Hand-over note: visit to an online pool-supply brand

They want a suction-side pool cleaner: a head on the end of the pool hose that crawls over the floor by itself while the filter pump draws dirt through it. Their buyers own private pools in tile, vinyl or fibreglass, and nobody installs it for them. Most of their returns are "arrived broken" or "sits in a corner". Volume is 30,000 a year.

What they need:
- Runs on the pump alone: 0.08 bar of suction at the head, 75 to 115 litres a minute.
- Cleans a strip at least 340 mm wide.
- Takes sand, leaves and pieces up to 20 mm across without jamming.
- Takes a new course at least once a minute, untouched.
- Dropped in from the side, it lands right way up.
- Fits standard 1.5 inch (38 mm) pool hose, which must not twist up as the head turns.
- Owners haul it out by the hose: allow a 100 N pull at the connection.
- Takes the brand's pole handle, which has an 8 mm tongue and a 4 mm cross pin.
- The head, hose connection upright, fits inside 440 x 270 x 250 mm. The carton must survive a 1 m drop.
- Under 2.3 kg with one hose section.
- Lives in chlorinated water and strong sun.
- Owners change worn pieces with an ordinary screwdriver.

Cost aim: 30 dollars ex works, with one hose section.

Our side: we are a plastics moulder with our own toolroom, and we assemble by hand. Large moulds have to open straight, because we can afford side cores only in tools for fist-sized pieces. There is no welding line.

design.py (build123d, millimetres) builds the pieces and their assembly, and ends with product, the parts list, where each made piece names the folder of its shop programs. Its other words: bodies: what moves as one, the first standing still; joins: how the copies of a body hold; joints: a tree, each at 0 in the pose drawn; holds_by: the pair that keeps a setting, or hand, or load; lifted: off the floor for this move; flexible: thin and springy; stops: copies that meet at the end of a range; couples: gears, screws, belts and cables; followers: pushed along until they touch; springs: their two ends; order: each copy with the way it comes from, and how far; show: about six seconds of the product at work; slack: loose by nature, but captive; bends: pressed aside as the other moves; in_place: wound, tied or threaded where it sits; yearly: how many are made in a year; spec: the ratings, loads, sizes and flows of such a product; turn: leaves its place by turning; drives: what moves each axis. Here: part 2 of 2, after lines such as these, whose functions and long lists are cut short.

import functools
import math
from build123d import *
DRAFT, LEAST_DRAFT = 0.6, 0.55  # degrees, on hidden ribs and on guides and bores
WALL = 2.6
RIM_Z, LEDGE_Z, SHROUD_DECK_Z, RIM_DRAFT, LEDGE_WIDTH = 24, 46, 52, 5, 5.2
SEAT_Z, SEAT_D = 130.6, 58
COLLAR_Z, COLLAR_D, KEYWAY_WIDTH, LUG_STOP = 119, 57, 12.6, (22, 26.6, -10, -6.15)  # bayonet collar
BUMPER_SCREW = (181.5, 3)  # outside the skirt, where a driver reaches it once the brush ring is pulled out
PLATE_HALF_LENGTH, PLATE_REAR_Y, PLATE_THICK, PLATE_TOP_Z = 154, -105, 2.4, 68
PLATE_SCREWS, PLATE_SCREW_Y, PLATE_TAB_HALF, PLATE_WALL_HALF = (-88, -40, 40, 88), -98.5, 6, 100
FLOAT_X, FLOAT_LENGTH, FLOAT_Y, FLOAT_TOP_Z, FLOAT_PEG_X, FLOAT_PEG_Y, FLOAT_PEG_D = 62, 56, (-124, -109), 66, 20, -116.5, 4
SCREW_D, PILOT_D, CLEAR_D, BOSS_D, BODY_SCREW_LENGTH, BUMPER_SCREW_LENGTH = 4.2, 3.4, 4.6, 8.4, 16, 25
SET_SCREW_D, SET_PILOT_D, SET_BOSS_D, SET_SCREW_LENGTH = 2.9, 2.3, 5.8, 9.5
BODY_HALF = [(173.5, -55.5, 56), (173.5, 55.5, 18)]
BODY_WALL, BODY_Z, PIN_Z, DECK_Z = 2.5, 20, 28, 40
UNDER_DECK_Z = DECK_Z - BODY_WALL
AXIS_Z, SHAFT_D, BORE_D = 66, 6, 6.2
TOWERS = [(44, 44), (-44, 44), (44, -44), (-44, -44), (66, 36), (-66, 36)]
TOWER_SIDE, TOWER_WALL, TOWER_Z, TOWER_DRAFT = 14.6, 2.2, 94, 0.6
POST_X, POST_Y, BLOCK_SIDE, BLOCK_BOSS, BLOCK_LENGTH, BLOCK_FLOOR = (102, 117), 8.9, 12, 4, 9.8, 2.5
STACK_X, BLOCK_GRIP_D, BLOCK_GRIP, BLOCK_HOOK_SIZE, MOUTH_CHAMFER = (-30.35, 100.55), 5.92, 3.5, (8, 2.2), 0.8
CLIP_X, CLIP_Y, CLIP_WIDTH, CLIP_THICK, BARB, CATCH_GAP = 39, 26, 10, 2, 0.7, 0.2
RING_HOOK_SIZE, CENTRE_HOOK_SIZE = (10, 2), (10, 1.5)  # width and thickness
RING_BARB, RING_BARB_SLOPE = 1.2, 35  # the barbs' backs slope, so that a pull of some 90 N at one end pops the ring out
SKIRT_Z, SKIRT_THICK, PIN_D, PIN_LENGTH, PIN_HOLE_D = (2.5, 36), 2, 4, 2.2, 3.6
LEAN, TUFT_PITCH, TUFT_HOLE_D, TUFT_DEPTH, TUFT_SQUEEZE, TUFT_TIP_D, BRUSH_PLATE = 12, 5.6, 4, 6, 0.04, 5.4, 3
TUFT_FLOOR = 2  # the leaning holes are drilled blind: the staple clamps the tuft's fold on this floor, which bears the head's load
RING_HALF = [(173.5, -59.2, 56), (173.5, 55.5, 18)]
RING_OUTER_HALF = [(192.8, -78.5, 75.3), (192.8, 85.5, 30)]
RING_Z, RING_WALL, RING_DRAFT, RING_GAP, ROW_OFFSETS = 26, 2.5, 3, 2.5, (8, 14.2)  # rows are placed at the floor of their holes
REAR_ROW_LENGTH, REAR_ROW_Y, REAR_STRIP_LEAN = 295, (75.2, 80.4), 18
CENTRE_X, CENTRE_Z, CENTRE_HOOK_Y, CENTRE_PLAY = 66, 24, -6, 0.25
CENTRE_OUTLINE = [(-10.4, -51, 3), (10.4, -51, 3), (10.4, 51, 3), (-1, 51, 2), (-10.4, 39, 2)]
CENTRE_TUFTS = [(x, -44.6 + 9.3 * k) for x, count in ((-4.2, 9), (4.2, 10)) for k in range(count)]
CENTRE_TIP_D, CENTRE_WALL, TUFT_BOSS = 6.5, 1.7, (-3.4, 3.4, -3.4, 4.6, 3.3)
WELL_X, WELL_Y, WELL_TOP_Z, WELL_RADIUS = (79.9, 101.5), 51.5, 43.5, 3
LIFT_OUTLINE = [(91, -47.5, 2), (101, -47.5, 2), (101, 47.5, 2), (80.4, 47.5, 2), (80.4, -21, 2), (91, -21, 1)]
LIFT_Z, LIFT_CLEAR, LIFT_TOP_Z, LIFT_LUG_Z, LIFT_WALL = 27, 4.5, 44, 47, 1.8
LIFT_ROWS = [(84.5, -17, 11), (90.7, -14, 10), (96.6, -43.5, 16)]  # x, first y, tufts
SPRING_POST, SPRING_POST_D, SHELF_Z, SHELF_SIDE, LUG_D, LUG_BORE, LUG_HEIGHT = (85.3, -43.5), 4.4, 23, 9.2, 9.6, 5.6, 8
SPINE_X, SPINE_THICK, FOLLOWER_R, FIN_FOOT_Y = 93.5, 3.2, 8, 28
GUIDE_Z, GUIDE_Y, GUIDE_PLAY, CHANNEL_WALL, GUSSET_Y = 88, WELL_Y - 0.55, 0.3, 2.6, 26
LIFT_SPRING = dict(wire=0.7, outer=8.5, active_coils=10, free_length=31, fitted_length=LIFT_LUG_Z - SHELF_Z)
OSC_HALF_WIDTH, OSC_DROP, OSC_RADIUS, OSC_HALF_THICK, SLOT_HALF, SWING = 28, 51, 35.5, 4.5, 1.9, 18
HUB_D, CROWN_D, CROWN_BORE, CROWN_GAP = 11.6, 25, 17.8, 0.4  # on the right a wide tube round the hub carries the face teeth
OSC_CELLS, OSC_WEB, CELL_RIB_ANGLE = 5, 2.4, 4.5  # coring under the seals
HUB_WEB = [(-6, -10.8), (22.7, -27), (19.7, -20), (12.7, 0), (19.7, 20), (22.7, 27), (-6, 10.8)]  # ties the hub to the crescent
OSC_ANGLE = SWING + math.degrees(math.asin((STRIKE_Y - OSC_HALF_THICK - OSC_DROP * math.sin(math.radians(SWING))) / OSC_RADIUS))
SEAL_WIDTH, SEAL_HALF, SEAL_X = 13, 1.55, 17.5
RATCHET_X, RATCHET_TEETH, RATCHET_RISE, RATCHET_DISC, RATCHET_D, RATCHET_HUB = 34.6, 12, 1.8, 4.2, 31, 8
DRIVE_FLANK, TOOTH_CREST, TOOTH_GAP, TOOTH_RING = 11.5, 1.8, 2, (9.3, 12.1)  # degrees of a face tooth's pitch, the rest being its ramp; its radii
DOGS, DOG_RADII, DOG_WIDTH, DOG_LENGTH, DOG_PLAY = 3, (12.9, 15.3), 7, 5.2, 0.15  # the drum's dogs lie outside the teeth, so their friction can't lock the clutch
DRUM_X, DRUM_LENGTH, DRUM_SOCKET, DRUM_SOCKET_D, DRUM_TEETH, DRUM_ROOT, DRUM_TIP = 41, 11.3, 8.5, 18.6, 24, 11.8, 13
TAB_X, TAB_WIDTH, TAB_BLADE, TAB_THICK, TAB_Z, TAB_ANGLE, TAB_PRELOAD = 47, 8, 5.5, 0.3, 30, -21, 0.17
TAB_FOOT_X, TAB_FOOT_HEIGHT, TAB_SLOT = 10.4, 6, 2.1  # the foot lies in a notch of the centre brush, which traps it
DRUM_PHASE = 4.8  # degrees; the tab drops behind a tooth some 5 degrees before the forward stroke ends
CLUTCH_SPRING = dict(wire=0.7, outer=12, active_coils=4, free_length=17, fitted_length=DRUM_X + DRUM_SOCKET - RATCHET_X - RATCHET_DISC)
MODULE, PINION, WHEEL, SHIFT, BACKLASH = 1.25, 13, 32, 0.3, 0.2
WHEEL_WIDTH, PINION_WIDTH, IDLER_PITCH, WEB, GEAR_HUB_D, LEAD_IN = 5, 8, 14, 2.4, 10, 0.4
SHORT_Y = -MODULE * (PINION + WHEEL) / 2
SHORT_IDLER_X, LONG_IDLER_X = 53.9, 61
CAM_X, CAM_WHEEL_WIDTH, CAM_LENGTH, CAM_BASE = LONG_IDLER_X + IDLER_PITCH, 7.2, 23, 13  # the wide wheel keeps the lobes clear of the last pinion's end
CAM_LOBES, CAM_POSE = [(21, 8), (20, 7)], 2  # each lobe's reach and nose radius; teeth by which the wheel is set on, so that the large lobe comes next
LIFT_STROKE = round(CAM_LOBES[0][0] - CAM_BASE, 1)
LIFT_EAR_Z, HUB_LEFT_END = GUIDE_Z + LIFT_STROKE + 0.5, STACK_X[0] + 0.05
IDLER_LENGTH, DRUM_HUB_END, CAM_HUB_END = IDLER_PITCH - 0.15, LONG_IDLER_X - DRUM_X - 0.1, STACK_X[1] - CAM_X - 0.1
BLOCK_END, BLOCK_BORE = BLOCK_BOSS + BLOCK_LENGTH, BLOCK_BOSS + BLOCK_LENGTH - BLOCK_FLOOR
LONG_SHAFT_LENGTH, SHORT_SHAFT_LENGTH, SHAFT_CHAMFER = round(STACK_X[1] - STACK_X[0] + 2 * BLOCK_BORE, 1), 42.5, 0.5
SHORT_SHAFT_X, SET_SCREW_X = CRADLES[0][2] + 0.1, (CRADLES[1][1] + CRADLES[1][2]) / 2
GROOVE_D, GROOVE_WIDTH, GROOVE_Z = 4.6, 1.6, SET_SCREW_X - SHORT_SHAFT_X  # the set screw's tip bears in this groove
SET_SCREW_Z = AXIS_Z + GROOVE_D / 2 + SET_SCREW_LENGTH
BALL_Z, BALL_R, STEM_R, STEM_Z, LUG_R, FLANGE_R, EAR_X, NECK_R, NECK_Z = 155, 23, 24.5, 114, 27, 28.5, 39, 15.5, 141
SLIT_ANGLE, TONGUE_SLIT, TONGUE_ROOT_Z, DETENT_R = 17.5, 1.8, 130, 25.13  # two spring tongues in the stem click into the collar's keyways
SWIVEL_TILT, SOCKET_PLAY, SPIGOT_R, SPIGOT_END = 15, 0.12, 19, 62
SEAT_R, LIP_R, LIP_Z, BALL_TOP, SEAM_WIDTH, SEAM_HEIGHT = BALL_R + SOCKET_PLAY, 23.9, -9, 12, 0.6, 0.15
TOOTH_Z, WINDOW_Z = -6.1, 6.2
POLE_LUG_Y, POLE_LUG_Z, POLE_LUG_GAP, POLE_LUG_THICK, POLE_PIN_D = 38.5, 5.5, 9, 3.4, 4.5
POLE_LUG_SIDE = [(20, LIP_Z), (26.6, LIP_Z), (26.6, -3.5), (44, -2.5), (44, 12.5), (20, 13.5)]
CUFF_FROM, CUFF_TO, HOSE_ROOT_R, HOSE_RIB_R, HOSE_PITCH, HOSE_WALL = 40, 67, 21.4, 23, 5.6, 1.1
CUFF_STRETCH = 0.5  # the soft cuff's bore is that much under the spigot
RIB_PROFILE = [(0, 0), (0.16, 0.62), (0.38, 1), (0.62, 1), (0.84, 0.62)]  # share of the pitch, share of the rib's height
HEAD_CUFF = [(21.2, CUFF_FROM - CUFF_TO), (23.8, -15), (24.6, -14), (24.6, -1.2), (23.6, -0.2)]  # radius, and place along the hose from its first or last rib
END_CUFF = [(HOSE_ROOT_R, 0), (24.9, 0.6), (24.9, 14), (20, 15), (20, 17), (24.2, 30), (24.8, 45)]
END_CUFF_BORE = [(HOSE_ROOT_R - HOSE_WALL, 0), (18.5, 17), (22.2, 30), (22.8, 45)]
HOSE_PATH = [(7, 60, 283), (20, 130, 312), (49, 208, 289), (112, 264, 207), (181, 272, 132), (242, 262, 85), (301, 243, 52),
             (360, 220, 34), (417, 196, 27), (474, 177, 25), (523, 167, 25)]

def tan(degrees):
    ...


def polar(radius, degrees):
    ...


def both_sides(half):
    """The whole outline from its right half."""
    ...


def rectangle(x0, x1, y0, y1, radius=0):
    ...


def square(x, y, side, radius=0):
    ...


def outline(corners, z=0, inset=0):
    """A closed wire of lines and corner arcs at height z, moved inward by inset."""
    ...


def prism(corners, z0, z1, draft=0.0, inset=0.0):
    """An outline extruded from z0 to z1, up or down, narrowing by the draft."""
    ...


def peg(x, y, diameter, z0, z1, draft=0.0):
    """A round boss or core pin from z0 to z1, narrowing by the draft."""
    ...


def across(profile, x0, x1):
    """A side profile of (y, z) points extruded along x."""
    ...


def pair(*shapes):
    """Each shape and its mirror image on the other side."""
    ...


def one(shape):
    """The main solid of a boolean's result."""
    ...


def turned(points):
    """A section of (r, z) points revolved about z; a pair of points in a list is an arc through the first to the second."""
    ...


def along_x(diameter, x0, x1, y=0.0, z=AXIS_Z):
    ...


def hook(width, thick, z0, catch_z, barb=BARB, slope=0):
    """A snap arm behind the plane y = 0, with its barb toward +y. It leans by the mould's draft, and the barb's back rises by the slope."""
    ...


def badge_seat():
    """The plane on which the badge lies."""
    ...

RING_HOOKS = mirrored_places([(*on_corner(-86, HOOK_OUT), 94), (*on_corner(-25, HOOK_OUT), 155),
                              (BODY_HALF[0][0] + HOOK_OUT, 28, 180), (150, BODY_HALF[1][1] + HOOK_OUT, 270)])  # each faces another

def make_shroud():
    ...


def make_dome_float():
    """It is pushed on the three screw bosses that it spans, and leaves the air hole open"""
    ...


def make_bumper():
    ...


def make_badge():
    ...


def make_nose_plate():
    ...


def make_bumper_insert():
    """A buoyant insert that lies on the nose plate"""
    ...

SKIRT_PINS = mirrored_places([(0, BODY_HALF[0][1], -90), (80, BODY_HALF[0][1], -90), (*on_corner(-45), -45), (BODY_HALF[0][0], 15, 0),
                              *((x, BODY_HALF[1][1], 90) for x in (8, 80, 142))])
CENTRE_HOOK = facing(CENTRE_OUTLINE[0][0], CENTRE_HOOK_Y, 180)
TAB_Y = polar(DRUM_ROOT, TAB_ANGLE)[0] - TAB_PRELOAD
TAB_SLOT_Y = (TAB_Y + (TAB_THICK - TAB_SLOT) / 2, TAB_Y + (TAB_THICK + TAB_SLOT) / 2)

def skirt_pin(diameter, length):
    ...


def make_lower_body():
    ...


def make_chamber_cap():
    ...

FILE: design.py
def make_skirt():
    rear_y = BODY_HALF[1][1]
    with BuildPart() as skirt:
        add(prism(both_sides(BODY_HALF), *SKIRT_Z, 0, -SKIRT_THICK))
        add(pair(prism(rectangle(0.8, 13, rear_y + 1, rear_y + 2 * SKIRT_THICK, 0.8), SKIRT_Z[0], BODY_Z)))  # its two ends are doubled at the slit
        add([prism(both_sides(BODY_HALF), *SKIRT_Z), prism(rectangle(-0.8, 0.8, 0, 70), *SKIRT_Z)], mode=Mode.SUBTRACT)
        add([place * skirt_pin(PIN_HOLE_D, PIN_LENGTH) for place in SKIRT_PINS], mode=Mode.SUBTRACT)
    return skirt.part


# ---------------------------------------------------------------- brushes


def tuft_floor(x, y, face_z, lean=LEAN):
    """The floor of a tuft's hole, looking down its axis."""
    return Plane((x, y, face_z + TUFT_DEPTH), x_dir=(1, 0, 0), z_dir=(0, *polar(1, lean - 90)))


def tuft_hole(x, y, face_z):
    """The leaning blind hole for a tuft, from its floor at x, y out through the brush's face."""
    return Solid.make_cylinder(TUFT_HOLE_D / 2, TUFT_DEPTH + 1, tuft_floor(x, y, face_z))


def tuft(x, y, face_z, tip_z=0, tip_d=TUFT_TIP_D, lean=LEAN, bent=0):
    """A bundle of bristles in its hole, which has draft if it is upright. Its tip trails to the rear, by bent degrees more than the hole, and is trimmed level."""
    root_d, mouth_y, floor = TUFT_HOLE_D + TUFT_SQUEEZE, y + TUFT_DEPTH * tan(lean), tuft_floor(x, y, face_z, lean)
    floor_d = root_d if lean else root_d - 2 * TUFT_DEPTH * tan(LEAST_DRAFT)
    mouth = floor.offset(math.hypot(TUFT_DEPTH, mouth_y - y) + root_d / 2 * tan(lean))
    tip = Plane((x, mouth_y + (face_z - tip_z) * tan(lean + bent), tip_z), x_dir=(1, 0, 0), z_dir=(0, 0, -1))
    return Solid.make_loft([Wire.make_circle(d / 2, plane) for d, plane in ((floor_d, floor), (root_d, mouth), (tip_d, tip))], ruled=True)


def ring_row(index):
    """The places of a row of tufts all round the ring. The two rows are staggered."""
    path = outline(both_sides(RING_HALF), 0, -ROW_OFFSETS[index])
    count = round(path.length / TUFT_PITCH)
    return [(p.X, p.Y) for p in (path.position_at((k + index / 2) / count) for k in range(count))]


def rear_row(index):
    count = int(REAR_ROW_LENGTH / TUFT_PITCH) + index
    return [((k - (count - 1) / 2) * TUFT_PITCH, REAR_ROW_Y[index]) for k in range(count)]


def ring_tufts():
    return [spot for index in (0, 1) for spot in ring_row(index) + rear_row(index)]


def hook_reliefs():
    """The notches in the ring's inner edge, through which the core reaches the hooks' barbs"""
    half = RING_HOOK_SIZE[0] / 2 + 0.5
    return [place * prism(rectangle(-half, half, -0.4, 2), RING_Z, RING_Z + BRUSH_PLATE, DRAFT) for place in RING_HOOKS]


def make_brush_ring():
    outer, inner, plate_z, bed_z = both_sides(RING_OUTER_HALF), both_sides(BODY_HALF), RING_Z + BRUSH_PLATE, RING_Z + TUFT_DEPTH + TUFT_FLOOR
    rows, untufted = both_sides(RING_HALF), prism(rectangle(REAR_ROW_LENGTH / 2 + 2, 200, 50, 90), plate_z, bed_z + 1, -DRAFT)
    rear_corner = one((prism(outer, plate_z, bed_z + 1, -DRAFT, RING_WALL + 0.1) & untufted) - prism(rows, plate_z, bed_z + 1, DRAFT, -ROW_OFFSETS[1] - TUFT_HOLE_D))
    with BuildPart() as ring:
        add(prism(outer, RING_Z, LEDGE_Z - WALL, RING_DRAFT))
        add([prism(outer, bed_z, LEDGE_Z, -DRAFT, RING_WALL), prism(rows, plate_z, LEDGE_Z, -DRAFT, -2), *pair(rear_corner)], mode=Mode.SUBTRACT)
        add([prism(inner, RING_Z, LEDGE_Z, -DRAFT, -RING_GAP), prism(inner, RING_Z, RING_Z + 2 * MOUTH_CHAMFER, 45, -RING_GAP - MOUTH_CHAMFER), *hook_reliefs()], mode=Mode.SUBTRACT)
        add([place * hook(*RING_HOOK_SIZE, plate_z - 0.5, SHROUD_DECK_Z, RING_BARB, RING_BARB_SLOPE) for place in RING_HOOKS])
        add([tuft_hole(x, y, RING_Z) for x, y in ring_tufts()], mode=Mode.SUBTRACT)
    return ring.part


def make_bristle_row(index):
    with BuildPart() as row:
        add([tuft(x, y, RING_Z) for x, y in ring_row(index)])
    return row.part


def make_rear_bristles():
    with BuildPart() as rows:
        add([tuft(x, y, RING_Z, bent=index * (REAR_STRIP_LEAN - LEAN)) for index in (0, 1) for x, y in rear_row(index)])
    return rows.part


def make_centre_brush():
    plate_z, side_x = CENTRE_Z + BRUSH_PLATE, CENTRE_OUTLINE[0][0]
    with BuildPart() as block:
        add(prism(CENTRE_OUTLINE, CENTRE_Z, UNDER_DECK_Z, DRAFT))
        add([prism(CENTRE_OUTLINE, plate_z, DECK_Z, -DRAFT, CENTRE_WALL + 0.1), CENTRE_HOOK * prism(rectangle(-6.6, 6.6, -3, 1), plate_z, DECK_Z, -DRAFT)], mode=Mode.SUBTRACT)
        add(prism(rectangle(side_x - 1, 0, *TAB_SLOT_Y), TAB_Z - 0.1, DECK_Z, -DRAFT), mode=Mode.SUBTRACT)  # takes the ratchet tab's foot
        add(CENTRE_HOOK * hook(*CENTRE_HOOK_SIZE, plate_z - 0.5, DECK_Z + CATCH_GAP))
        add([Pos(x, y) * prism(rectangle(*TUFT_BOSS), plate_z, CENTRE_Z + TUFT_DEPTH + TUFT_FLOOR, 1) for x, y in CENTRE_TUFTS])
        add([tuft_hole(x, y, CENTRE_Z) for x, y in CENTRE_TUFTS], mode=Mode.SUBTRACT)
    return block.part


def make_centre_bristles():
    with BuildPart() as bristles:
        add([tuft(x, y, CENTRE_Z, tip_d=CENTRE_TIP_D) for x, y in CENTRE_TUFTS])
    return bristles.part


LIFT_TUFTS = [(x, y + k * TUFT_PITCH) for x, y, count in LIFT_ROWS for k in range(count)]
FIN_EDGE = [(GUIDE_Y, LIFT_Z), (GUIDE_Y + (LIFT_EAR_Z - LIFT_Z) * tan(DRAFT), LIFT_EAR_Z)]


def lift_spine():
    """The follower and the rear guide, whose ear comes down on the channel if the brush is pulled past its stroke."""
    top, ear_y, front_y = LIFT_EAR_Z + 2.7, WELL_Y + 2.3, LIFT_ROWS[0][1] - 2
    nose_z = AXIS_Z - CAM_BASE - FOLLOWER_R + (SPINE_X - SPINE_THICK / 2 - CAM_X - CAM_WHEEL_WIDTH) * tan(DRAFT)
    side = [(front_y, LIFT_Z), *FIN_EDGE, (ear_y, LIFT_EAR_Z), (ear_y, top), (GUIDE_Y - 5, top), (FIN_FOOT_Y, LIFT_TOP_Z), (front_y + 0.3, LIFT_TOP_Z)]
    (foot_y, foot_z), base = polar(FOLLOWER_R, 10), FOLLOWER_R + 1
    foot = across([(-base, LIFT_TOP_Z - 3), (base, LIFT_TOP_Z - 3), (foot_y, nose_z + foot_z), (-foot_y, nose_z + foot_z)], *WELL_X)
    blade = across(side, *WELL_X).fuse(foot, along_x(2 * FOLLOWER_R, *WELL_X, 0, nose_z))
    return one(one(blade) & prism(rectangle(SPINE_X - SPINE_THICK / 2, SPINE_X + SPINE_THICK / 2, -WELL_Y, 2 * WELL_Y), LIFT_Z, top, LEAST_DRAFT))


def make_lift_brush():
    (x, y), bed_z = SPRING_POST, LIFT_Z + TUFT_DEPTH + 1.5
    with BuildPart() as brush:
        add(prism(LIFT_OUTLINE, LIFT_Z, LIFT_TOP_Z, LEAST_DRAFT))
        add([prism(LIFT_OUTLINE, bed_z, LIFT_TOP_Z + 1, -LEAST_DRAFT, LIFT_WALL + 0.1), prism(rectangle(82.5, 90.7, 42.4, 45.4, 0.5), bed_z, LIFT_Z + BRUSH_PLATE, 1)], mode=Mode.SUBTRACT)
        # Cross rib, front guide, spine and the lug that rides on the spring post
        add([prism(rectangle(81.5, 100, -1, 1), bed_z - 1, LIFT_TOP_Z - 1, LEAST_DRAFT),
             prism(rectangle(94.5, 97.5, -GUIDE_Y, -46.5), LIFT_Z, LIFT_TOP_Z, LEAST_DRAFT), lift_spine(),
             prism(rectangle(91, 94.4, y - 3.2, y + 3.2), LIFT_Z, LIFT_LUG_Z + LUG_HEIGHT, LEAST_DRAFT),
             prism(rectangle(x, 93, y - 2, y + 2), LIFT_LUG_Z, LIFT_LUG_Z + LUG_HEIGHT, LEAST_DRAFT), peg(x, y, LUG_D, LIFT_LUG_Z, LIFT_LUG_Z + LUG_HEIGHT, LEAST_DRAFT)])
        add(Pos(0, y) * Rot(0, 0, 90) * across([(-92, LIFT_Z), (-91, LIFT_Z), (-90.8, LIFT_LUG_Z), (-92, LIFT_LUG_Z)], -2.4, 2.4))  # draft for the core under the lug
        add([peg(x, y, LUG_BORE, LIFT_LUG_Z - 1, LIFT_LUG_Z + LUG_HEIGHT + 1, -LEAST_DRAFT),
             *(peg(*spot, TUFT_HOLE_D, LIFT_Z, LIFT_Z + TUFT_DEPTH, LEAST_DRAFT) for spot in LIFT_TUFTS)], mode=Mode.SUBTRACT)
    return brush.part


def make_lift_bristles():
    with BuildPart() as bristles:
        add([tuft(x, y, LIFT_Z, LIFT_CLEAR, lean=0) for x, y in LIFT_TUFTS])
    return bristles.part


# ---------------------------------------------------------------- oscillator and steering train
# These pieces are built about z, which lies along the shaft; their +x hangs down.


def crescent(half_thick, start, end, z):
    """An arc band with round ends about the crescent's centre; angles count from its crown."""
    def point(radius, angle):
        x, y = polar(radius, 180 - angle)
        return Vector(OSC_DROP + x, y, z)

    def tip(angle, way):
        return point(OSC_RADIUS, angle) + Vector(*polar(way * half_thick, 90 - angle))

    outer, inner, middle = OSC_RADIUS + half_thick, OSC_RADIUS - half_thick, (start + end) / 2
    return Wire([Edge.make_three_point_arc(*points) for points in (
        (point(outer, start), point(outer, middle), point(outer, end)), (point(outer, end), tip(end, 1), point(inner, end)),
        (point(inner, end), point(inner, middle), point(inner, start)), (point(inner, start), tip(start, -1), point(outer, start)))])


def band(half_thick, start, end, z0, z1):
    """The crescent extruded from z0 to z1 with the mould's draft."""
    return Solid.make_loft([crescent(half_thick, start, end, z0), crescent(half_thick - abs(z1 - z0) * tan(0.7), start, end, z1)], ruled=True)


STEP = 360 / RATCHET_TEETH
TOOTH_HALF = (STEP - TOOTH_GAP) / 2


def face_teeth():
    """A ring of saw teeth standing on z = 0. The steep flank leads, and slopes enough to slip if the train is blocked."""
    crest = TOOTH_HALF - DRIVE_FLANK
    flank = [(-TOOTH_HALF, -0.5), (TOOTH_HALF, -0.5), (TOOTH_HALF, 0), (crest, RATCHET_RISE), (crest - TOOTH_CREST, RATCHET_RISE), (-TOOTH_HALF, 0)]  # angle, height
    sections = [Wire.make_polygon([(r, r * tan(angle), z) for angle, z in flank]) for r in (TOOTH_RING[0] - 1, TOOTH_RING[1] + 1)]
    tooth = one(Solid.make_loft(sections, ruled=True) & turned([(r, z) for r, z, _ in rectangle(*TOOTH_RING, -1, RATCHET_RISE + 1)]))
    return [Rot(0, 0, k * STEP) * tooth for k in range(RATCHET_TEETH)]


def lead_in(z, bore, way=1):
    """The chamfer at the lower mouth of a bore, or with way -1 at its upper one."""
    return peg(0, 0, bore + 2 * LEAD_IN, z, z + way * 2 * LEAD_IN, 45)


def make_oscillator():
    """A translucent crescent on a hub, with a slot for a seal in each side and face teeth on the right."""
    slot_floor, cell = OSC_HALF_WIDTH - SEAL_WIDTH, 2 * OSC_ANGLE / OSC_CELLS
    with BuildPart() as oscillator:
        add([band(OSC_HALF_THICK, -OSC_ANGLE, OSC_ANGLE, 0, side * OSC_HALF_WIDTH) for side in (1, -1)])
        add([peg(0, 0, CROWN_D, OSC_WEB / 2, RATCHET_X, LEAST_DRAFT), peg(0, 0, HUB_D, 0, HUB_LEFT_END, LEAST_DRAFT)])
        add(peg(0, 0, CROWN_BORE, OSC_WEB / 2, RATCHET_X, -LEAST_DRAFT), mode=Mode.SUBTRACT)
        rib = rectangle(HUB_D / 2 - 1.5, OSC_DROP - OSC_RADIUS - OSC_HALF_THICK + 1.2, -OSC_WEB / 2, OSC_WEB / 2)
        add([peg(0, 0, HUB_D, 0, RATCHET_X, LEAST_DRAFT), *(prism(rib, 0, side * OSC_HALF_WIDTH, LEAST_DRAFT) for side in (1, -1))])
        with BuildSketch():
            Polygon(*HUB_WEB, align=None)
            Circle(CROWN_D / 2)
        extrude(amount=OSC_WEB / 2, both=True)
        for side in (1, -1):
            add([band(SLOT_HALF + 0.1, -OSC_ANGLE, OSC_ANGLE, side * OSC_HALF_WIDTH, side * slot_floor),
                 *(band(SLOT_HALF - 0.1, k * cell - OSC_ANGLE + CELL_RIB_ANGLE * bool(k), (k + 1) * cell - OSC_ANGLE - CELL_RIB_ANGLE * (k < OSC_CELLS - 1), side * slot_floor, side * OSC_WEB / 2)
                   for k in range(OSC_CELLS))], mode=Mode.SUBTRACT)
        add([Pos(0, 0, RATCHET_X) * tooth for tooth in face_teeth()])
        add([peg(0, 0, BORE_D, HUB_LEFT_END, RATCHET_X + RATCHET_RISE + 1), lead_in(HUB_LEFT_END, BORE_D)], mode=Mode.SUBTRACT)
    return oscillator.part


def make_oscillator_seal():
    with BuildPart() as seal:
        add([band(SEAL_HALF + 0.1, -OSC_ANGLE, OSC_ANGLE, 0, side * SEAL_WIDTH / 2) for side in (1, -1)])
    return seal.part


def dog_sector(play, z0, z1, draft=0.0):
    """The room of the drum's dogs, or with play that of the ratchet gear's notches."""
    return [Rot(0, 0, 360 * k / DOGS) * prism(rectangle(DOG_RADII[0] - play, RATCHET_D, -DOG_WIDTH / 2 - play, DOG_WIDTH / 2 + play), z0, z1, draft) for k in range(DOGS)]


def make_ratchet_gear():
    """A disc with face teeth, notched for the drum's dogs; its hub guides the clutch spring."""
    root_z, end = RATCHET_RISE + 0.05, RATCHET_DISC + RATCHET_HUB
    with BuildPart() as gear:
        add([peg(0, 0, RATCHET_D, root_z, RATCHET_DISC), peg(0, 0, GEAR_HUB_D + 0.2, RATCHET_DISC, end, LEAST_DRAFT)])
        add([Pos(0, 0, root_z) * Rot(0, 0, 2 * TOOTH_HALF - DRIVE_FLANK) * Rot(180, 0, 0) * tooth for tooth in face_teeth()])
        add([cored_bore(root_z, end), *dog_sector(DOG_PLAY, 0, end)], mode=Mode.SUBTRACT)
    return gear.part


def spur(teeth, shift, z, width, phase=0.0):
    """Involute teeth of 20 degrees, the first centred on the angle phase."""
    pitch = MODULE * teeth / 2
    base, root, tip = pitch * math.cos(math.radians(20)), pitch - (1.25 - shift) * MODULE, pitch + (1 + shift) * MODULE

    def involute(radius):
        angle = math.acos(min(base / radius, 1))
        return math.tan(angle) - angle

    thick = MODULE * (math.pi / 2 + 2 * shift * tan(20)) - BACKLASH / 2
    low, edges = max(base, root), []
    for k in range(teeth):
        def flank(radius, side, tooth=k):
            return Vector(*polar(radius, phase + 360 * tooth / teeth + side * math.degrees(thick / (2 * pitch) + involute(pitch) - involute(radius))), z)

        radii = (low, 0.55 * low + 0.45 * tip, tip)
        edges += [Edge.make_line(flank(root, -1), flank(low, -1))] * (low > root + 0.05)
        edges += [Edge.make_three_point_arc(*(flank(r, -1) for r in radii)), Edge.make_line(flank(tip, -1), flank(tip, 1)), Edge.make_three_point_arc(*(flank(r, 1) for r in radii[::-1]))]
        edges += [Edge.make_line(flank(low, 1), flank(root, 1))] * (low > root + 0.05)
        edges.append(Edge.make_line(flank(root, 1), flank(root, -1, k + 1)))
    return Solid.extrude(Face(Wire(edges)), (0, 0, width))


def wheel(width=WHEEL_WIDTH):
    """A wheel with an even rim, web and hub."""
    rim = MODULE * (WHEEL / 2 - 1.25 - SHIFT) - WEB
    return one(spur(WHEEL, -SHIFT, 0, width) - turned([(5.6, 0), (rim, 0), (rim - 0.3, width - WEB), (5.9, width - WEB)]))


def cored_bore(z0, z1, play=0.2):
    """A running bore as the core pin leaves it: it narrows toward z1, where it has that play on the shaft."""
    mouth = SHAFT_D + play + 2 * (z1 - z0) * tan(LEAST_DRAFT)
    return one(peg(0, 0, mouth, z0, z1, LEAST_DRAFT).fuse(lead_in(z0, mouth)))

def make_ratchet_drum():
    pitch, notch = 360 / DRUM_TEETH, 90 + TAB_ANGLE + DRUM_PHASE
    teeth = [(*polar(radius, notch + k * pitch + turn), 0) for k in range(DRUM_TEETH) for radius, turn in ((DRUM_ROOT, 0), (DRUM_TIP, 0), (DRUM_TIP, 2))]
    with BuildPart() as drum:
        add([prism(teeth, 0, DRUM_LENGTH, LEAST_DRAFT, -0.05), spur(PINION, SHIFT, DRUM_LENGTH, PINION_WIDTH), peg(0, 0, GEAR_HUB_D, DRUM_LENGTH, DRUM_HUB_END)])
        add([peg(0, 0, 2 * DOG_RADII[1], 0, WEB), *(one(dog & peg(0, 0, 2 * DOG_RADII[1], 0, -DOG_LENGTH, LEAST_DRAFT)) for dog in dog_sector(0, 0, -DOG_LENGTH, LEAST_DRAFT))])
        add([peg(0, 0, DRUM_SOCKET_D, 0, DRUM_SOCKET, LEAST_DRAFT), cored_bore(DRUM_SOCKET, DRUM_HUB_END)], mode=Mode.SUBTRACT)
    return drum.part


def make_idler_gear():
    with BuildPart() as idler:
        add([wheel(), spur(PINION, SHIFT, WHEEL_WIDTH, PINION_WIDTH), peg(0, 0, GEAR_HUB_D, WHEEL_WIDTH, IDLER_LENGTH)])
        add([cored_bore(0, IDLER_LENGTH), lead_in(IDLER_LENGTH, BORE_D, -1)], mode=Mode.SUBTRACT)
    return idler.part


def cam_outline(z, inset):
    """The base circle and two opposed noses, joined by their tangents."""
    def end(reach, nose, way):
        angle = math.degrees(math.acos((CAM_BASE - nose) / (reach - nose)))
        centre = Vector(*polar(reach - nose, way), z)
        return ([Vector(*polar(CAM_BASE - inset, way + side * angle), z) for side in (-1, 1)],
                [centre + Vector(*polar(nose - inset, way + side * angle)) for side in (-1, 0, 1)])

    ends, edges = [end(*lobe, way) for lobe, way in zip(CAM_LOBES, (90, 270))], []
    for (feet, nose), (next_feet, _), way in zip(ends, ends[::-1], (180, 0)):
        edges += [Edge.make_line(feet[0], nose[0]), Edge.make_three_point_arc(*nose), Edge.make_line(nose[2], feet[1]),
                  Edge.make_three_point_arc(feet[1], Vector(*polar(CAM_BASE - inset, way), z), next_feet[0])]
    return Wire(edges)


def make_cam():
    draft = (CAM_LENGTH - CAM_WHEEL_WIDTH) * tan(DRAFT)
    with BuildPart() as cam:
        add([wheel(CAM_WHEEL_WIDTH), Solid.make_loft([cam_outline(CAM_WHEEL_WIDTH, 0), cam_outline(CAM_LENGTH, draft)], ruled=True)])
        add(Solid.make_loft([cam_outline(CAM_WHEEL_WIDTH + 0.8, WEB), cam_outline(CAM_LENGTH, WEB - draft)], ruled=True), mode=Mode.SUBTRACT)
        add(peg(0, 0, GEAR_HUB_D + 0.6, CAM_WHEEL_WIDTH, CAM_HUB_END, DRAFT))
        add([peg(0, 0, BORE_D, 0, CAM_HUB_END), lead_in(0, BORE_D)], mode=Mode.SUBTRACT)
    return cam.part


def make_end_block():
    """It is pushed on the shaft's end as far as it goes, and grips it in the last of its bore; its boss is the stack's thrust face."""
    with BuildPart() as block:
        add([prism(square(0, 0, BLOCK_SIDE, 2), BLOCK_BOSS, BLOCK_END, LEAST_DRAFT), peg(0, 0, GEAR_HUB_D, BLOCK_BOSS, 0, LEAST_DRAFT)])
        grip_z = BLOCK_BORE - BLOCK_GRIP
        add([cored_bore(0, grip_z - 0.5, 0.1), peg(0, 0, SHAFT_D + 0.1, grip_z - 0.5, grip_z + 0.5, 10), peg(0, 0, BLOCK_GRIP_D, 0, BLOCK_BORE)], mode=Mode.SUBTRACT)
    return block.part


def make_shaft(length):
    with BuildPart() as shaft:
        Cylinder(SHAFT_D / 2, length, align=(Align.CENTER, Align.CENTER, Align.MIN))
        chamfer(shaft.edges().filter_by(GeomType.CIRCLE), SHAFT_CHAMFER)
    return shaft.part


def make_long_shaft():
    return make_shaft(LONG_SHAFT_LENGTH)


def make_short_shaft():
    with BuildPart() as shaft:
        add(make_shaft(SHORT_SHAFT_LENGTH))
        with BuildSketch(Plane.XY.offset(GROOVE_Z)):
            Circle(SHAFT_D)
            Circle(GROOVE_D / 2, mode=Mode.SUBTRACT)
        extrude(amount=GROOVE_WIDTH / 2, both=True, mode=Mode.SUBTRACT)
    return shaft.part


TAB_LENGTH, TAB_CORNER, TAB_HOLE_D, TAB_HOLE_Y = round(AXIS_Z + polar(DRUM_ROOT, TAB_ANGLE)[1] - 0.15 - TAB_Z, 1), 0.5, 2.5, 4
TAB_ROOT, TAB_WAIST = DECK_Z - TAB_Z, DECK_Z - TAB_Z + 3
TAB_OUTLINE = [(x, y, TAB_CORNER) for x, y in (
    (-TAB_WIDTH / 2, 0), (TAB_FOOT_X, 0), (TAB_FOOT_X, TAB_FOOT_HEIGHT), (TAB_WIDTH / 2, TAB_FOOT_HEIGHT), (TAB_WIDTH / 2, TAB_ROOT), (TAB_BLADE / 2, TAB_WAIST),
    (TAB_BLADE / 2, TAB_LENGTH), (-TAB_BLADE / 2, TAB_LENGTH), (-TAB_BLADE / 2, TAB_WAIST), (-TAB_WIDTH / 2, TAB_ROOT))]


def make_ratchet_tab():
    with BuildPart() as tab:
        with BuildSketch():
            add(Face(outline(TAB_OUTLINE)))
            with Locations((0, TAB_HOLE_Y)):
                Circle(TAB_HOLE_D / 2, mode=Mode.SUBTRACT)
        extrude(amount=TAB_THICK)
    return tab.part


def make_spring(wire, outer, fitted_length, **_):
    with BuildPart() as spring:
        with BuildSketch():
            Circle(outer / 2)
            Circle(outer / 2 - wire, mode=Mode.SUBTRACT)
        extrude(amount=fitted_length)
    return spring.part


def make_clutch_spring():
    return make_spring(**CLUTCH_SPRING)


def make_lift_spring():
    return make_spring(**LIFT_SPRING)


def make_screw(diameter, length):
    """A pan-head tapping screw with a cross recess; its shank points to -z."""
    head, height = 0.95 * diameter, 0.83 * diameter
    with BuildPart() as screw:
        add(turned([(0, -length), (0.1 * diameter, -length), (diameter / 2, 0.8 * diameter - length), (diameter / 2, 0), (head, 0), (head, 0.55 * height), (0.65 * head, height), (0, height)]))
        with BuildSketch(Plane.XY.offset(height)):
            Rectangle(diameter, 0.22 * diameter)
            Rectangle(0.22 * diameter, diameter)
        extrude(amount=-0.5 * height, mode=Mode.SUBTRACT)
    return screw.part


# ---------------------------------------------------------------- swivel and hose


def on_ball(radius, z):
    return math.sqrt(radius**2 - z**2), z


def swivel_passage():
    """The bore of the swivel ball, as (r, z) from the stem's end to the ball's mouth."""
    return [(STEM_R - 2.2, STEM_Z), (STEM_R - 2.45, 133.5), (NECK_R + 0.3, 138.8), (NECK_R, NECK_Z), (NECK_R + 0.1, 143), (18.55, 150.3), (18.75, BALL_Z + BALL_TOP)]


def tongue_slits(bottom):
    slit = Rot(0, 0, -SLIT_ANGLE) * prism(rectangle(-TONGUE_SLIT / 2, TONGUE_SLIT / 2, NECK_R, LUG_R), TONGUE_ROOT_Z, bottom, -DRAFT)
    return pair(slit, slit.mirror(Plane.XZ))


def seam(body, z0, z1):
    """The line that the mould's parting leaves down the front of a round body."""
    return one(Pos(0, -SEAM_HEIGHT) * body & prism(rectangle(-SEAM_WIDTH / 2, SEAM_WIDTH / 2, -EAR_X, 0), z0, z1))


def make_swivel_ball():
    sphere = [(r, BALL_Z + z) for r, z in (on_ball(BALL_R, z) for z in (BALL_TOP, 0, -13.6))]
    body = turned([*swivel_passage(), sphere[0], sphere[1:], (18.8, 140.2), (FLANGE_R - 1.6, 136.6), (FLANGE_R - 0.7, 135.6), (FLANGE_R, SEAT_Z + 0.2),
                   (STEM_R, SEAT_Z + 0.08), (STEM_R, STEM_Z + 0.6), (STEM_R - 0.6, STEM_Z)])
    with BuildPart() as ball:
        add([body, seam(body, SEAT_Z + 0.3, NECK_Z - 1)])
        lugs = turned([(STEM_R - 1, COLLAR_Z - 3.5), (LUG_R, COLLAR_Z - 3.3), (LUG_R, COLLAR_Z - 0.3), (STEM_R - 1, COLLAR_Z - 0.22)]) & prism(rectangle(-40, 40, -6, 6), STEM_Z, SEAT_Z)
        add(lugs.solids())
        band = turned([(STEM_R - 1, COLLAR_Z - 4), (DETENT_R, COLLAR_Z + 0.3), (DETENT_R, COLLAR_Z + 1.3), (STEM_R - 1, COLLAR_Z + 4)])
        detent = one(band & prism([(x, y, 0) for x, y in ((-6.2, 20), (6.2, 20), (6.2, 23.6), (3.6, 25.7), (-3.6, 25.7), (-6.2, 23.6))], STEM_Z, SEAT_Z))
        add([detent, detent.mirror(Plane.XZ)])
        add(tongue_slits(STEM_Z - 1), mode=Mode.SUBTRACT)
        ear = prism([(FLANGE_R - 3, -7.5, 0), (EAR_X, -6.5, 6.3), (EAR_X, 6.5, 6.3), (FLANGE_R - 3, 7.5, 0)], 131.6, 135)
        ear = one(ear & Solid.extrude(Face(Wire.make_polygon([(24, -9, 131.65), (40, -9, 131.9), (40, -9, 134.7), (24, -9, 134.95)])), (0, 18, 0)))
        add(pair(ear.fillet(1.2, [e for e in ear.edges() if e.bounding_box().size.Z < 1 and e.center().X > FLANGE_R - 2])))
    return ball.part


def spigot_radius(z):
    return SPIGOT_R + (CUFF_FROM - z) * tan(DRAFT)


def lug_gap(z0, z1, front=-LIP_R, rear=90):
    """The way of the side core, from the socket's front tooth out between the pole lugs."""
    front_half, rear_half = (POLE_LUG_GAP / 2 + (y - LIP_R) * tan(DRAFT) for y in (front, rear))
    return prism([(-front_half, front, 0), (front_half, front, 0), (rear_half, rear, 0), (-rear_half, rear, 0)], z0, z1)


def make_swivel_socket():
    steps = [(spigot_radius(z) + extra, z) for z, extras in ((35, (0, 0.2)), (29, (0.2, 0.4))) for extra in extras]
    body = turned([(0, LIP_Z), (0, SPIGOT_END), (spigot_radius(SPIGOT_END) - 0.8, SPIGOT_END), (spigot_radius(SPIGOT_END - 2), SPIGOT_END - 2),
                   *steps, (spigot_radius(19) + 0.4, 19), [(24.1, 11), (25.7, 2)], (26.2, LIP_Z)])
    bore = turned([(0, LIP_Z), (LIP_R, LIP_Z), (SEAT_R + 0.08, LIP_Z + 1.2), (SEAT_R, 0), [on_ball(SEAT_R, 8), on_ball(SEAT_R, 16.3)], (15.9, SPIGOT_END), (0, SPIGOT_END)])
    bead = turned([(LIP_R - 0.1, LIP_Z), on_ball(SEAT_R, TOOTH_Z), [on_ball(SEAT_R, -3), on_ball(SEAT_R, -0.5)], (LIP_R + 1, -0.5), (LIP_R + 1, LIP_Z)])
    with BuildPart() as socket:
        add([body, seam(body, LIP_Z, CUFF_FROM - 0.5)])
        # Two lugs for the pole handle's pin
        with BuildSketch(Plane.YZ.offset(POLE_LUG_GAP / 2 - 0.2)) as side:
            Polygon(*POLE_LUG_SIDE, align=None)
            fillet(side.vertices().group_by(Axis.X)[-1], 5.5)
            with Locations((POLE_LUG_Y, POLE_LUG_Z)):
                Circle(POLE_PIN_D / 2, mode=Mode.SUBTRACT)
        lug = extrude(amount=POLE_LUG_THICK + 0.2, taper=1, mode=Mode.PRIVATE)
        add(pair(one(lug - lug_gap(LIP_Z - 1, CUFF_FROM))))
        add(bore, mode=Mode.SUBTRACT)
        add((bead & lug_gap(LIP_Z, 0)).solids())
        add(lug_gap(TOOTH_Z, WINDOW_Z, 0), mode=Mode.SUBTRACT)
    return socket.part


SOCKET_PLACE = Pos(0, 0, BALL_Z) * Rot(-SWIVEL_TILT, 0, 0)


def make_hose():
    start = Plane(SOCKET_PLACE * Pos(0, 0, CUFF_TO))
    path = Edge.make_spline([start.origin, *HOSE_PATH], tangents=[start.z_dir, Vector(1, -0.18, 0).normalized()], scale=False)
    ribs = round(path.length / HOSE_PITCH)

    def ring(radius, rib, beyond=0.0):
        t = min(rib / ribs, 1)
        way = path.tangent_at(t)
        return Edge.make_circle(radius, Plane(path.position_at(t) + way * beyond, x_dir=way.cross(Vector(0.6, -0.8, 0)), z_dir=way))

    bore = HOSE_ROOT_R - HOSE_WALL
    outer = [ring(r, 0, s) for r, s in HEAD_CUFF]
    outer += [ring(HOSE_ROOT_R + rise * (HOSE_RIB_R - HOSE_ROOT_R), k + share) for k in range(ribs) for share, rise in RIB_PROFILE]
    outer += [ring(r, ribs, s) for r, s in END_CUFF]
    inner = [ring(spigot_radius(z) - CUFF_STRETCH / 2, 0, z - CUFF_TO) for z in (CUFF_FROM, SPIGOT_END)]
    inner += [ring(r, k + share) for k in range(ribs) for r, share in ((bore, 0), (HOSE_RIB_R - HOSE_WALL, 0.5))]
    inner += [ring(r, ribs, s) for r, s in END_CUFF_BORE]
    skin = [Face.make_surface_from_curves(a, b) for rings in (outer, inner) for a, b in zip(rings, rings[1:])]
    with BuildPart() as hose:
        add(Solid(Shell([*skin, *(Face(Wire([outer[end]]), [Wire([inner[end]])]) for end in (0, -1))])))
    return hose.part


# ---------------------------------------------------------------- assembly


def on_shaft(x, turn=0.0, y=0.0):
    """The place of a piece whose z runs along the shaft from x."""
    return Pos(x, y, AXIS_Z) * Rot(0, 90, 0) * Rot(0, 0, turn)


def in_mesh(pinion_turn, toward):
    """The turn, nearest to none, at which a wheel meshes with a pinion; toward is the way from the pinion to the wheel."""
    pitch = 360 / WHEEL
    turn = toward + 180 + (180 - PINION * (pinion_turn - toward)) / WHEEL
    return (turn + pitch / 2) % pitch - pitch / 2


FIRST_TURN = in_mesh(0, -90)
SECOND_TURN = in_mesh(FIRST_TURN, 90)
THIRD_TURN = in_mesh(SECOND_TURN, -90)
CAM_TURN = in_mesh(THIRD_TURN, 90) + CAM_POSE * 360 / WHEEL + 180
UPSIDE_DOWN = Rot(180, 0, 0)
CENTRE_SIDES = (CENTRE_X, -CENTRE_X)

if __name__ == "__main__":
    seal, idler, end_block, insert = make_oscillator_seal(), make_idler_gear(), make_end_block(), make_bumper_insert()
    centre_brush, centre_bristles = make_centre_brush(), make_centre_bristles()
    body_screw, bumper_screw = make_screw(SCREW_D, BODY_SCREW_LENGTH), make_screw(SCREW_D, BUMPER_SCREW_LENGTH)
    assembly = Compound(children=[
        Location() * make_lower_body(),  # Lower body-1
        Location() * make_shroud(),  # Shroud-1
        Location() * make_dome_float(),  # Dome float-1
        Location() * make_bumper(),  # Bumper-1
        badge_seat().location * make_badge(),  # Badge-1
        Location() * make_nose_plate(),  # Nose plate-1
        *[Pos(x, 0) * insert for x in (FLOAT_X, -FLOAT_X)],  # Bumper insert
        Location() * make_chamber_cap(),  # Chamber cap-1
        Location() * make_skirt(),  # Skirt-1
        Location() * make_brush_ring(),  # Brush ring-1
        Location() * make_bristle_row(0),  # Inner bristle row-1
        Location() * make_bristle_row(1),  # Outer bristle row-1
        Location() * make_rear_bristles(),  # Rear bristles-1
        *[Pos(x, 0) * centre_brush for x in CENTRE_SIDES],  # Centre brush
        *[Pos(x, 0) * centre_bristles for x in CENTRE_SIDES],  # Centre bristles
        Location() * make_lift_brush(),  # Lift brush-1
        Location() * make_lift_bristles(),  # Lift bristles-1
        Pos(*SPRING_POST, SHELF_Z) * make_lift_spring(),  # Lift spring-1
        on_shaft(STACK_X[0] - BLOCK_BORE) * make_long_shaft(),  # Long shaft-1
        on_shaft(0) * make_oscillator(),  # Oscillator-1
        *[on_shaft(side * (SEAL_X + SEAL_WIDTH / 2)) * seal for side in (1, -1)],  # Oscillator seal
        on_shaft(RATCHET_X) * make_ratchet_gear(),  # Ratchet gear-1
        on_shaft(RATCHET_X + RATCHET_DISC) * make_clutch_spring(),  # Clutch spring-1
        on_shaft(DRUM_X) * make_ratchet_drum(),  # Ratchet drum-1
        Pos(TAB_X, TAB_Y + TAB_THICK, TAB_Z) * Rot(90, 0, 0) * make_ratchet_tab(),  # Ratchet tab-1
        on_shaft(SHORT_IDLER_X, FIRST_TURN, SHORT_Y) * idler,  # Idler gear-1
        on_shaft(LONG_IDLER_X, SECOND_TURN) * idler,  # Idler gear-2
        on_shaft(SHORT_IDLER_X + IDLER_PITCH, THIRD_TURN, SHORT_Y) * idler,  # Idler gear-3
        on_shaft(CAM_X, CAM_TURN) * make_cam(),  # Cam-1
        *[place * end_block for place in (on_shaft(STACK_X[1]), on_shaft(STACK_X[0]) * UPSIDE_DOWN)],  # End block
        on_shaft(SHORT_SHAFT_X, 0, SHORT_Y) * make_short_shaft(),  # Short shaft-1
        Pos(SET_SCREW_X, SHORT_Y, SET_SCREW_Z) * make_screw(SET_SCREW_D, SET_SCREW_LENGTH),  # Set screw-1
        *[Pos(x, y, TOWER_Z - BODY_WALL) * UPSIDE_DOWN * body_screw for x, y in TOWERS],  # Body screw
        *[Pos(x, PLATE_SCREW_Y, PLATE_TOP_Z - PLATE_THICK) * UPSIDE_DOWN * body_screw for x in PLATE_SCREWS],  # Insert screw
        *[Pos(side * BUMPER_SCREW[0], BUMPER_SCREW[1], SHROUD_DECK_Z - WALL) * UPSIDE_DOWN * bumper_screw for side in (1, -1)],  # Bumper screw
        Location() * make_swivel_ball(),  # Swivel ball-1
        SOCKET_PLACE * make_swivel_socket(),  # Swivel socket-1
        Location() * make_hose(),  # Hose-1
    ])


def copies(name, count, first=1):
    return [f"{name}-{k}" for k in range(first, first + count)]


def made(name, material, finish, **more):
    return {name: {"folder": name.lower().replace(" ", "_"), "material": material, "finish": finish, **more}}


def bristles(name, tufts):
    return {name: {"bought": f"nylon bristle filament 0.3, cut to length and staple-set in {len(tufts)} tufts", "material": "PA6", "finish": "#141414 plastic"}}


def shaft_hinge(name, x, y=0.0):
    return {"name": name, "type": "hinge", "on": "head", "moves": name, "at": [x, y, AXIS_Z], "axis": [1, 0, 0]}


def put(names, way, travel):
    return {"put": [names] if isinstance(names, str) else names, "from": way, "travel": travel}


UP, DOWN, RIGHT, LEFT = [0, 0, 1], [0, 0, -1], [1, 0, 0], [-1, 0, 0]
BLUE, CREAM, STEEL = "#0b55c0 plastic", "#ece6d6 plastic", "stainless steel"
HOSE_WAY = [0, *polar(1, 90 - SWIVEL_TILT)]
TUFT_WAY = [0, *polar(1, LEAN - 90)]
RING_ROWS = ["Inner bristle row-1", "Outer bristle row-1", "Rear bristles-1"]
MESHES = [("first idler", "drum", "Idler gear-1", "Ratchet drum-1"), ("second idler", "first idler", "Idler gear-2", "Idler gear-1"),
          ("third idler", "second idler", "Idler gear-3", "Idler gear-2"), ("cam", "third idler", "Cam-1", "Idler gear-3")]

BEATS, HALF_BEAT = 58, 0.06
SHOW = [{"move": {"oscillator": way * SWING, "drum": SWING + (k // 2) * STEP, "swivel.lean": -12 * swell, "swivel.turn": 50 * swell}, "seconds": HALF_BEAT, "steady": True}
        for k, way in enumerate((1, -1) * BEATS) for swell in [math.sin(k * math.pi / (2 * BEATS))]]

# There is no motor, cable or board: the pool's pump draws water through the chamber, and the stream rocks the oscillator.
# At the rated 500 cycles a minute the drum steps 30 degrees a cycle (42 rpm); four meshes of 13 to 32 turn the cam once in 53 seconds.
# Its lobes keep the lift brush on the floor for 9 and 8 seconds, with straight runs of 18 seconds between them.
# The train needs some 22 N mm at the drum; the clutch slips at 35 to 73 N mm for a friction of 0.1 to 0.3, which the cam's teeth bear.
product = {
    "name": "Suction-side pool cleaner",
    "yearly": 30000,
    "pieces": {
        **made("Shroud", "ASA", "#6d7073 plastic"), **made("Bumper", "ASA", BLUE), **made("Nose plate", "ASA", BLUE),
        **made("Badge", "PC", "#2f8fd8 plastic"), **made("Bumper insert", "foam", "white foam"), **made("Dome float", "foam", "white foam"),
        **made("Lower body", "ABS", CREAM), **made("Chamber cap", "ABS", CREAM), **made("Skirt", "rubber EPDM", "#e9d9b8 rubber"),
        **made("Brush ring", "ABS", "white plastic"), **made("Centre brush", "PP", "white plastic"), **made("Lift brush", "PP", "#26262a plastic"),
        **made("Oscillator", "copolyester", "#e3e2cf plastic"), **made("Oscillator seal", "acetal (POM)", "white plastic"),
        **made("Ratchet gear", "acetal (POM)", "white plastic"), **made("Ratchet drum", "acetal (POM)", "white plastic"),
        **made("Idler gear", "acetal (POM)", "white plastic"), **made("Cam", "acetal (POM)", "white plastic"), **made("End block", "acetal (POM)", "white plastic"),
        **made("Long shaft", "stainless steel 316", STEEL), **made("Short shaft", "stainless steel 316", STEEL),
        **made("Ratchet tab", "stainless spring steel 301", STEEL, flexible=True),
        **made("Clutch spring", "stainless steel 316", STEEL), **made("Lift spring", "stainless steel 316", STEEL),
        **made("Swivel ball", "ASA", "#232323 plastic"), **made("Swivel socket", "acetal (POM)", "#2a2a2a plastic"),
        # Only the filament is bought: a tufting machine sets it straight into the holes of ring and blocks, and trims it
        **bristles("Inner bristle row", ring_row(0)), **bristles("Outer bristle row", ring_row(1)), **bristles("Rear bristles", rear_row(0) + rear_row(1)),
        **bristles("Centre bristles", CENTRE_TUFTS), **bristles("Lift bristles", LIFT_TUFTS),
        "Hose": {"bought": "corrugated EVA pool hose section, 38 mm, with cuffs", "material": "LDPE", "finish": "#cdd3d6 plastic", "flexible": True, "grams": 200},
        **{name: {"bought": f"TAPPING {size}", "material": "stainless steel 316", "finish": STEEL} for name, size in (
            ("Body screw", f"{SCREW_D}x{BODY_SCREW_LENGTH}"), ("Insert screw", f"{SCREW_D}x{BODY_SCREW_LENGTH}"),
            ("Bumper screw", f"{SCREW_D}x{BUMPER_SCREW_LENGTH}"), ("Set screw", f"{SET_SCREW_D}x{SET_SCREW_LENGTH}"))},
    },
    "bodies": {
        "head": ["Lower body-1"], "oscillator": ["Oscillator-1"], "right seal": ["Oscillator seal-1"], "left seal": ["Oscillator seal-2"],
        "drum": ["Ratchet drum-1"], "ratchet": ["Ratchet gear-1"],
        "first idler": ["Idler gear-1"], "second idler": ["Idler gear-2"], "third idler": ["Idler gear-3"], "cam": ["Cam-1"],
        "lift brush": ["Lift brush-1", "Lift bristles-1"],
        "swivel": ["Swivel socket-1", "Hose-1"],
    },
    "joins": [
        ["Badge-1", "Bumper-1", "glue"], ["Dome float-1", "Shroud-1", "press"],
        ["Chamber cap-1", "Lower body-1", "snap"], ["Brush ring-1", "Shroud-1", "snap"],
        ["Swivel ball-1", "Shroud-1", "snap"],  # a quarter-turn bayonet: the lugs carry the pull, and the two tongues only click it fast
        ["Swivel socket-1", "Swivel ball-1", "snap"],
        ["Skirt-1", "Lower body-1", "press"],  # its holes are stretched over the pins, and the brush ring keeps it on them
        ["Ratchet tab-1", "Lower body-1", "press"],  # the ribs only steady it; the right centre brush holds it in by its foot
        ["Hose-1", "Swivel socket-1", "press"],  # a soft cuff that is pushed on and pulled off by hand
        *([name, "Lower body-1", "snap"] for name in copies("Centre brush", 2)),
        ["End block-1", "Lower body-1", "snap"], *([name, "Long shaft-1", "press"] for name in copies("End block", 2)),
        # Each tuft is wedged in its hole by its staple
        *([name, "Brush ring-1", "press"] for name in RING_ROWS), ["Lift bristles-1", "Lift brush-1", "press"],
        *([name, block, "press"] for name, block in zip(copies("Centre bristles", 2), copies("Centre brush", 2))),
    ],
    "joints": [
        {**shaft_hinge("oscillator", 0), "range": [-SWING, SWING], "holds_by": "load"},
        *({"name": name, "type": "slide", "on": "oscillator", "moves": name, "at": [side * OSC_HALF_WIDTH, 0, AXIS_Z - OSC_DROP + OSC_RADIUS], "axis": [side, 0, 0],
           "range": [OSC_HALF_WIDTH - SEAL_WIDTH - SEAL_X, 0.1], "holds_by": "load"} for name, side in (("right seal", 1), ("left seal", -1))),
        shaft_hinge("drum", DRUM_X),
        # The ratchet gear rides over the face teeth on each return stroke, and slips if the train is blocked.
        {"name": "ratchet", "type": "slide", "on": "drum", "moves": "ratchet", "at": [RATCHET_X, 0, AXIS_Z], "axis": RIGHT, "range": [0, DRUM_X - RATCHET_X - RATCHET_DISC]},
        shaft_hinge("first idler", SHORT_IDLER_X, SHORT_Y), shaft_hinge("second idler", LONG_IDLER_X),
        shaft_hinge("third idler", SHORT_IDLER_X + IDLER_PITCH, SHORT_Y), shaft_hinge("cam", CAM_X),
        {"name": "lift", "type": "slide", "on": "head", "moves": "lift brush", "at": [SPINE_X, 0, LIFT_TOP_Z], "axis": DOWN, "range": [0, LIFT_STROKE], "lifted": True},
        # The socket turns all round, and tilts 17 degrees each way from upright until its lip meets the neck.
        {"name": "swivel", "type": "ball", "on": "head", "moves": "swivel", "at": [0, 0, BALL_Z], "axis": UP, "slack": True},
    ],
    "stops": [{"joint": "oscillator", "at": end, "between": ["Oscillator-1", "Lower body-1"]} for end in (-SWING, SWING)],
    "couples": [{"follows": follows, "drive": drive, "ratio": -PINION / WHEEL, "between": [wheel_name, pinion_name]} for follows, drive, wheel_name, pinion_name in MESHES],
    "followers": [{"joint": "lift", "between": ["Lift brush-1", "Cam-1"], "toward": -1},
                  {"joint": "ratchet", "between": ["Ratchet gear-1", "Oscillator-1"], "toward": -1}],
    "bends": [["Ratchet tab-1", "Ratchet drum-1"]],
    "drives": [],  # the stream of water drives the oscillator, and no controller moves any axis
    "springs": [{"copy": "Lift spring-1", "from": ["head", [*SPRING_POST, SHELF_Z]], "to": ["lift brush", [*SPRING_POST, LIFT_LUG_Z]]},
                {"copy": "Clutch spring-1", "from": ["ratchet", [RATCHET_X + RATCHET_DISC, 0, AXIS_Z]], "to": ["drum", [DRUM_X + DRUM_SOCKET, 0, AXIS_Z]]}],
    "order": [
        {"put": ["Lower body-1"]},
        put("Ratchet tab-1", DOWN, 45), put("Lift spring-1", UP, 60),
        {"group": "lift brush", "steps": [{"put": ["Lift brush-1"]}, put("Lift bristles-1", DOWN, 10)]}, put("@lift brush", UP, 100),
        # The stack is threaded on upright, and the second end block shuts it against the clutch spring
        {"group": "long shaft", "steps": [
            {"put": ["Long shaft-1"]}, put("End block-2", LEFT, 20),
            {"group": "oscillator", "steps": [{"put": ["Oscillator-1"]}, put("Oscillator seal-1", RIGHT, 30), put("Oscillator seal-2", LEFT, 30)]}, put("@oscillator", RIGHT, 160),
            *(put(name, RIGHT, 90) for name in ("Ratchet gear-1", "Clutch spring-1", "Ratchet drum-1", "Idler gear-2", "Cam-1", "End block-1"))]},
        put("@long shaft", UP, 90), put("Chamber cap-1", UP, 40),
        *({"put": [name], "path": [[0, -3, 1], [0, 0, 50]]} for name in ("Idler gear-1", "Idler gear-3")), put("Short shaft-1", RIGHT, 60), put("Set screw-1", UP, 20),
        {"put": ["Skirt-1"], "in_place": "wound"},  # an open band, laid round the lower body from pin to pin
        {"group": "bumper", "steps": [
            {"put": ["Bumper-1"]}, put("Badge-1", UP, 10),
            {"group": "nose", "steps": [{"put": ["Nose plate-1"]}, put(copies("Bumper insert", 2), UP, 30)]},
            put("@nose", DOWN, 40), put(copies("Insert screw", 4), DOWN, 40)]},
        {"group": "ring", "steps": [{"put": ["Brush ring-1"]}, *(put(name, TUFT_WAY, 10) for name in RING_ROWS[::-1])]},
        {"group": "shell", "steps": [{"put": ["Shroud-1"]}, put("Dome float-1", DOWN, 110), put("@bumper", UP, 90), put(copies("Bumper screw", 2), DOWN, 55), put("@ring", DOWN, 40)]},
        put("@shell", UP, 130), put(copies("Body screw", len(TOWERS)), DOWN, 95),
        # The centre brushes go in after the body screws, since they cover two of them
        *(step for k in (1, 2) for step in (
            {"group": f"centre brush {k}", "steps": [{"put": [f"Centre brush-{k}"]}, put(f"Centre bristles-{k}", TUFT_WAY, 10)]}, put(f"@centre brush {k}", DOWN, 45))),
        {"group": "swivel", "steps": [{"put": ["Swivel ball-1"]}, put("Swivel socket-1", HOSE_WAY, 30)]},
        {**put("@swivel", UP, 25), "turn": {"at": [0, 0, BALL_Z], "axis": UP, "angle": 90}}, put("Hose-1", HOSE_WAY, 30),
    ],
    "show": SHOW,
    "spec": {
        "grams": 1900,
        # The 0.08 bar is suction, under the pressure of the pool
        "flows": [{"of": "water", "bar": 0.08, "in": [0, -OSC_RADIUS - 3, BODY_Z - 6], "out": list(HOSE_PATH[-1]), "open": {"oscillator": SWING}, "bore": 20}],
        # Estimates: the stream's torque on the oscillator, and a tug on the hose as the flooded head is hauled out
        "loads": [{"joint": "oscillator", "newton_metres": 0.15}, {"on": "Swivel socket-1", "newtons": 100, "way": UP}],
    },
}
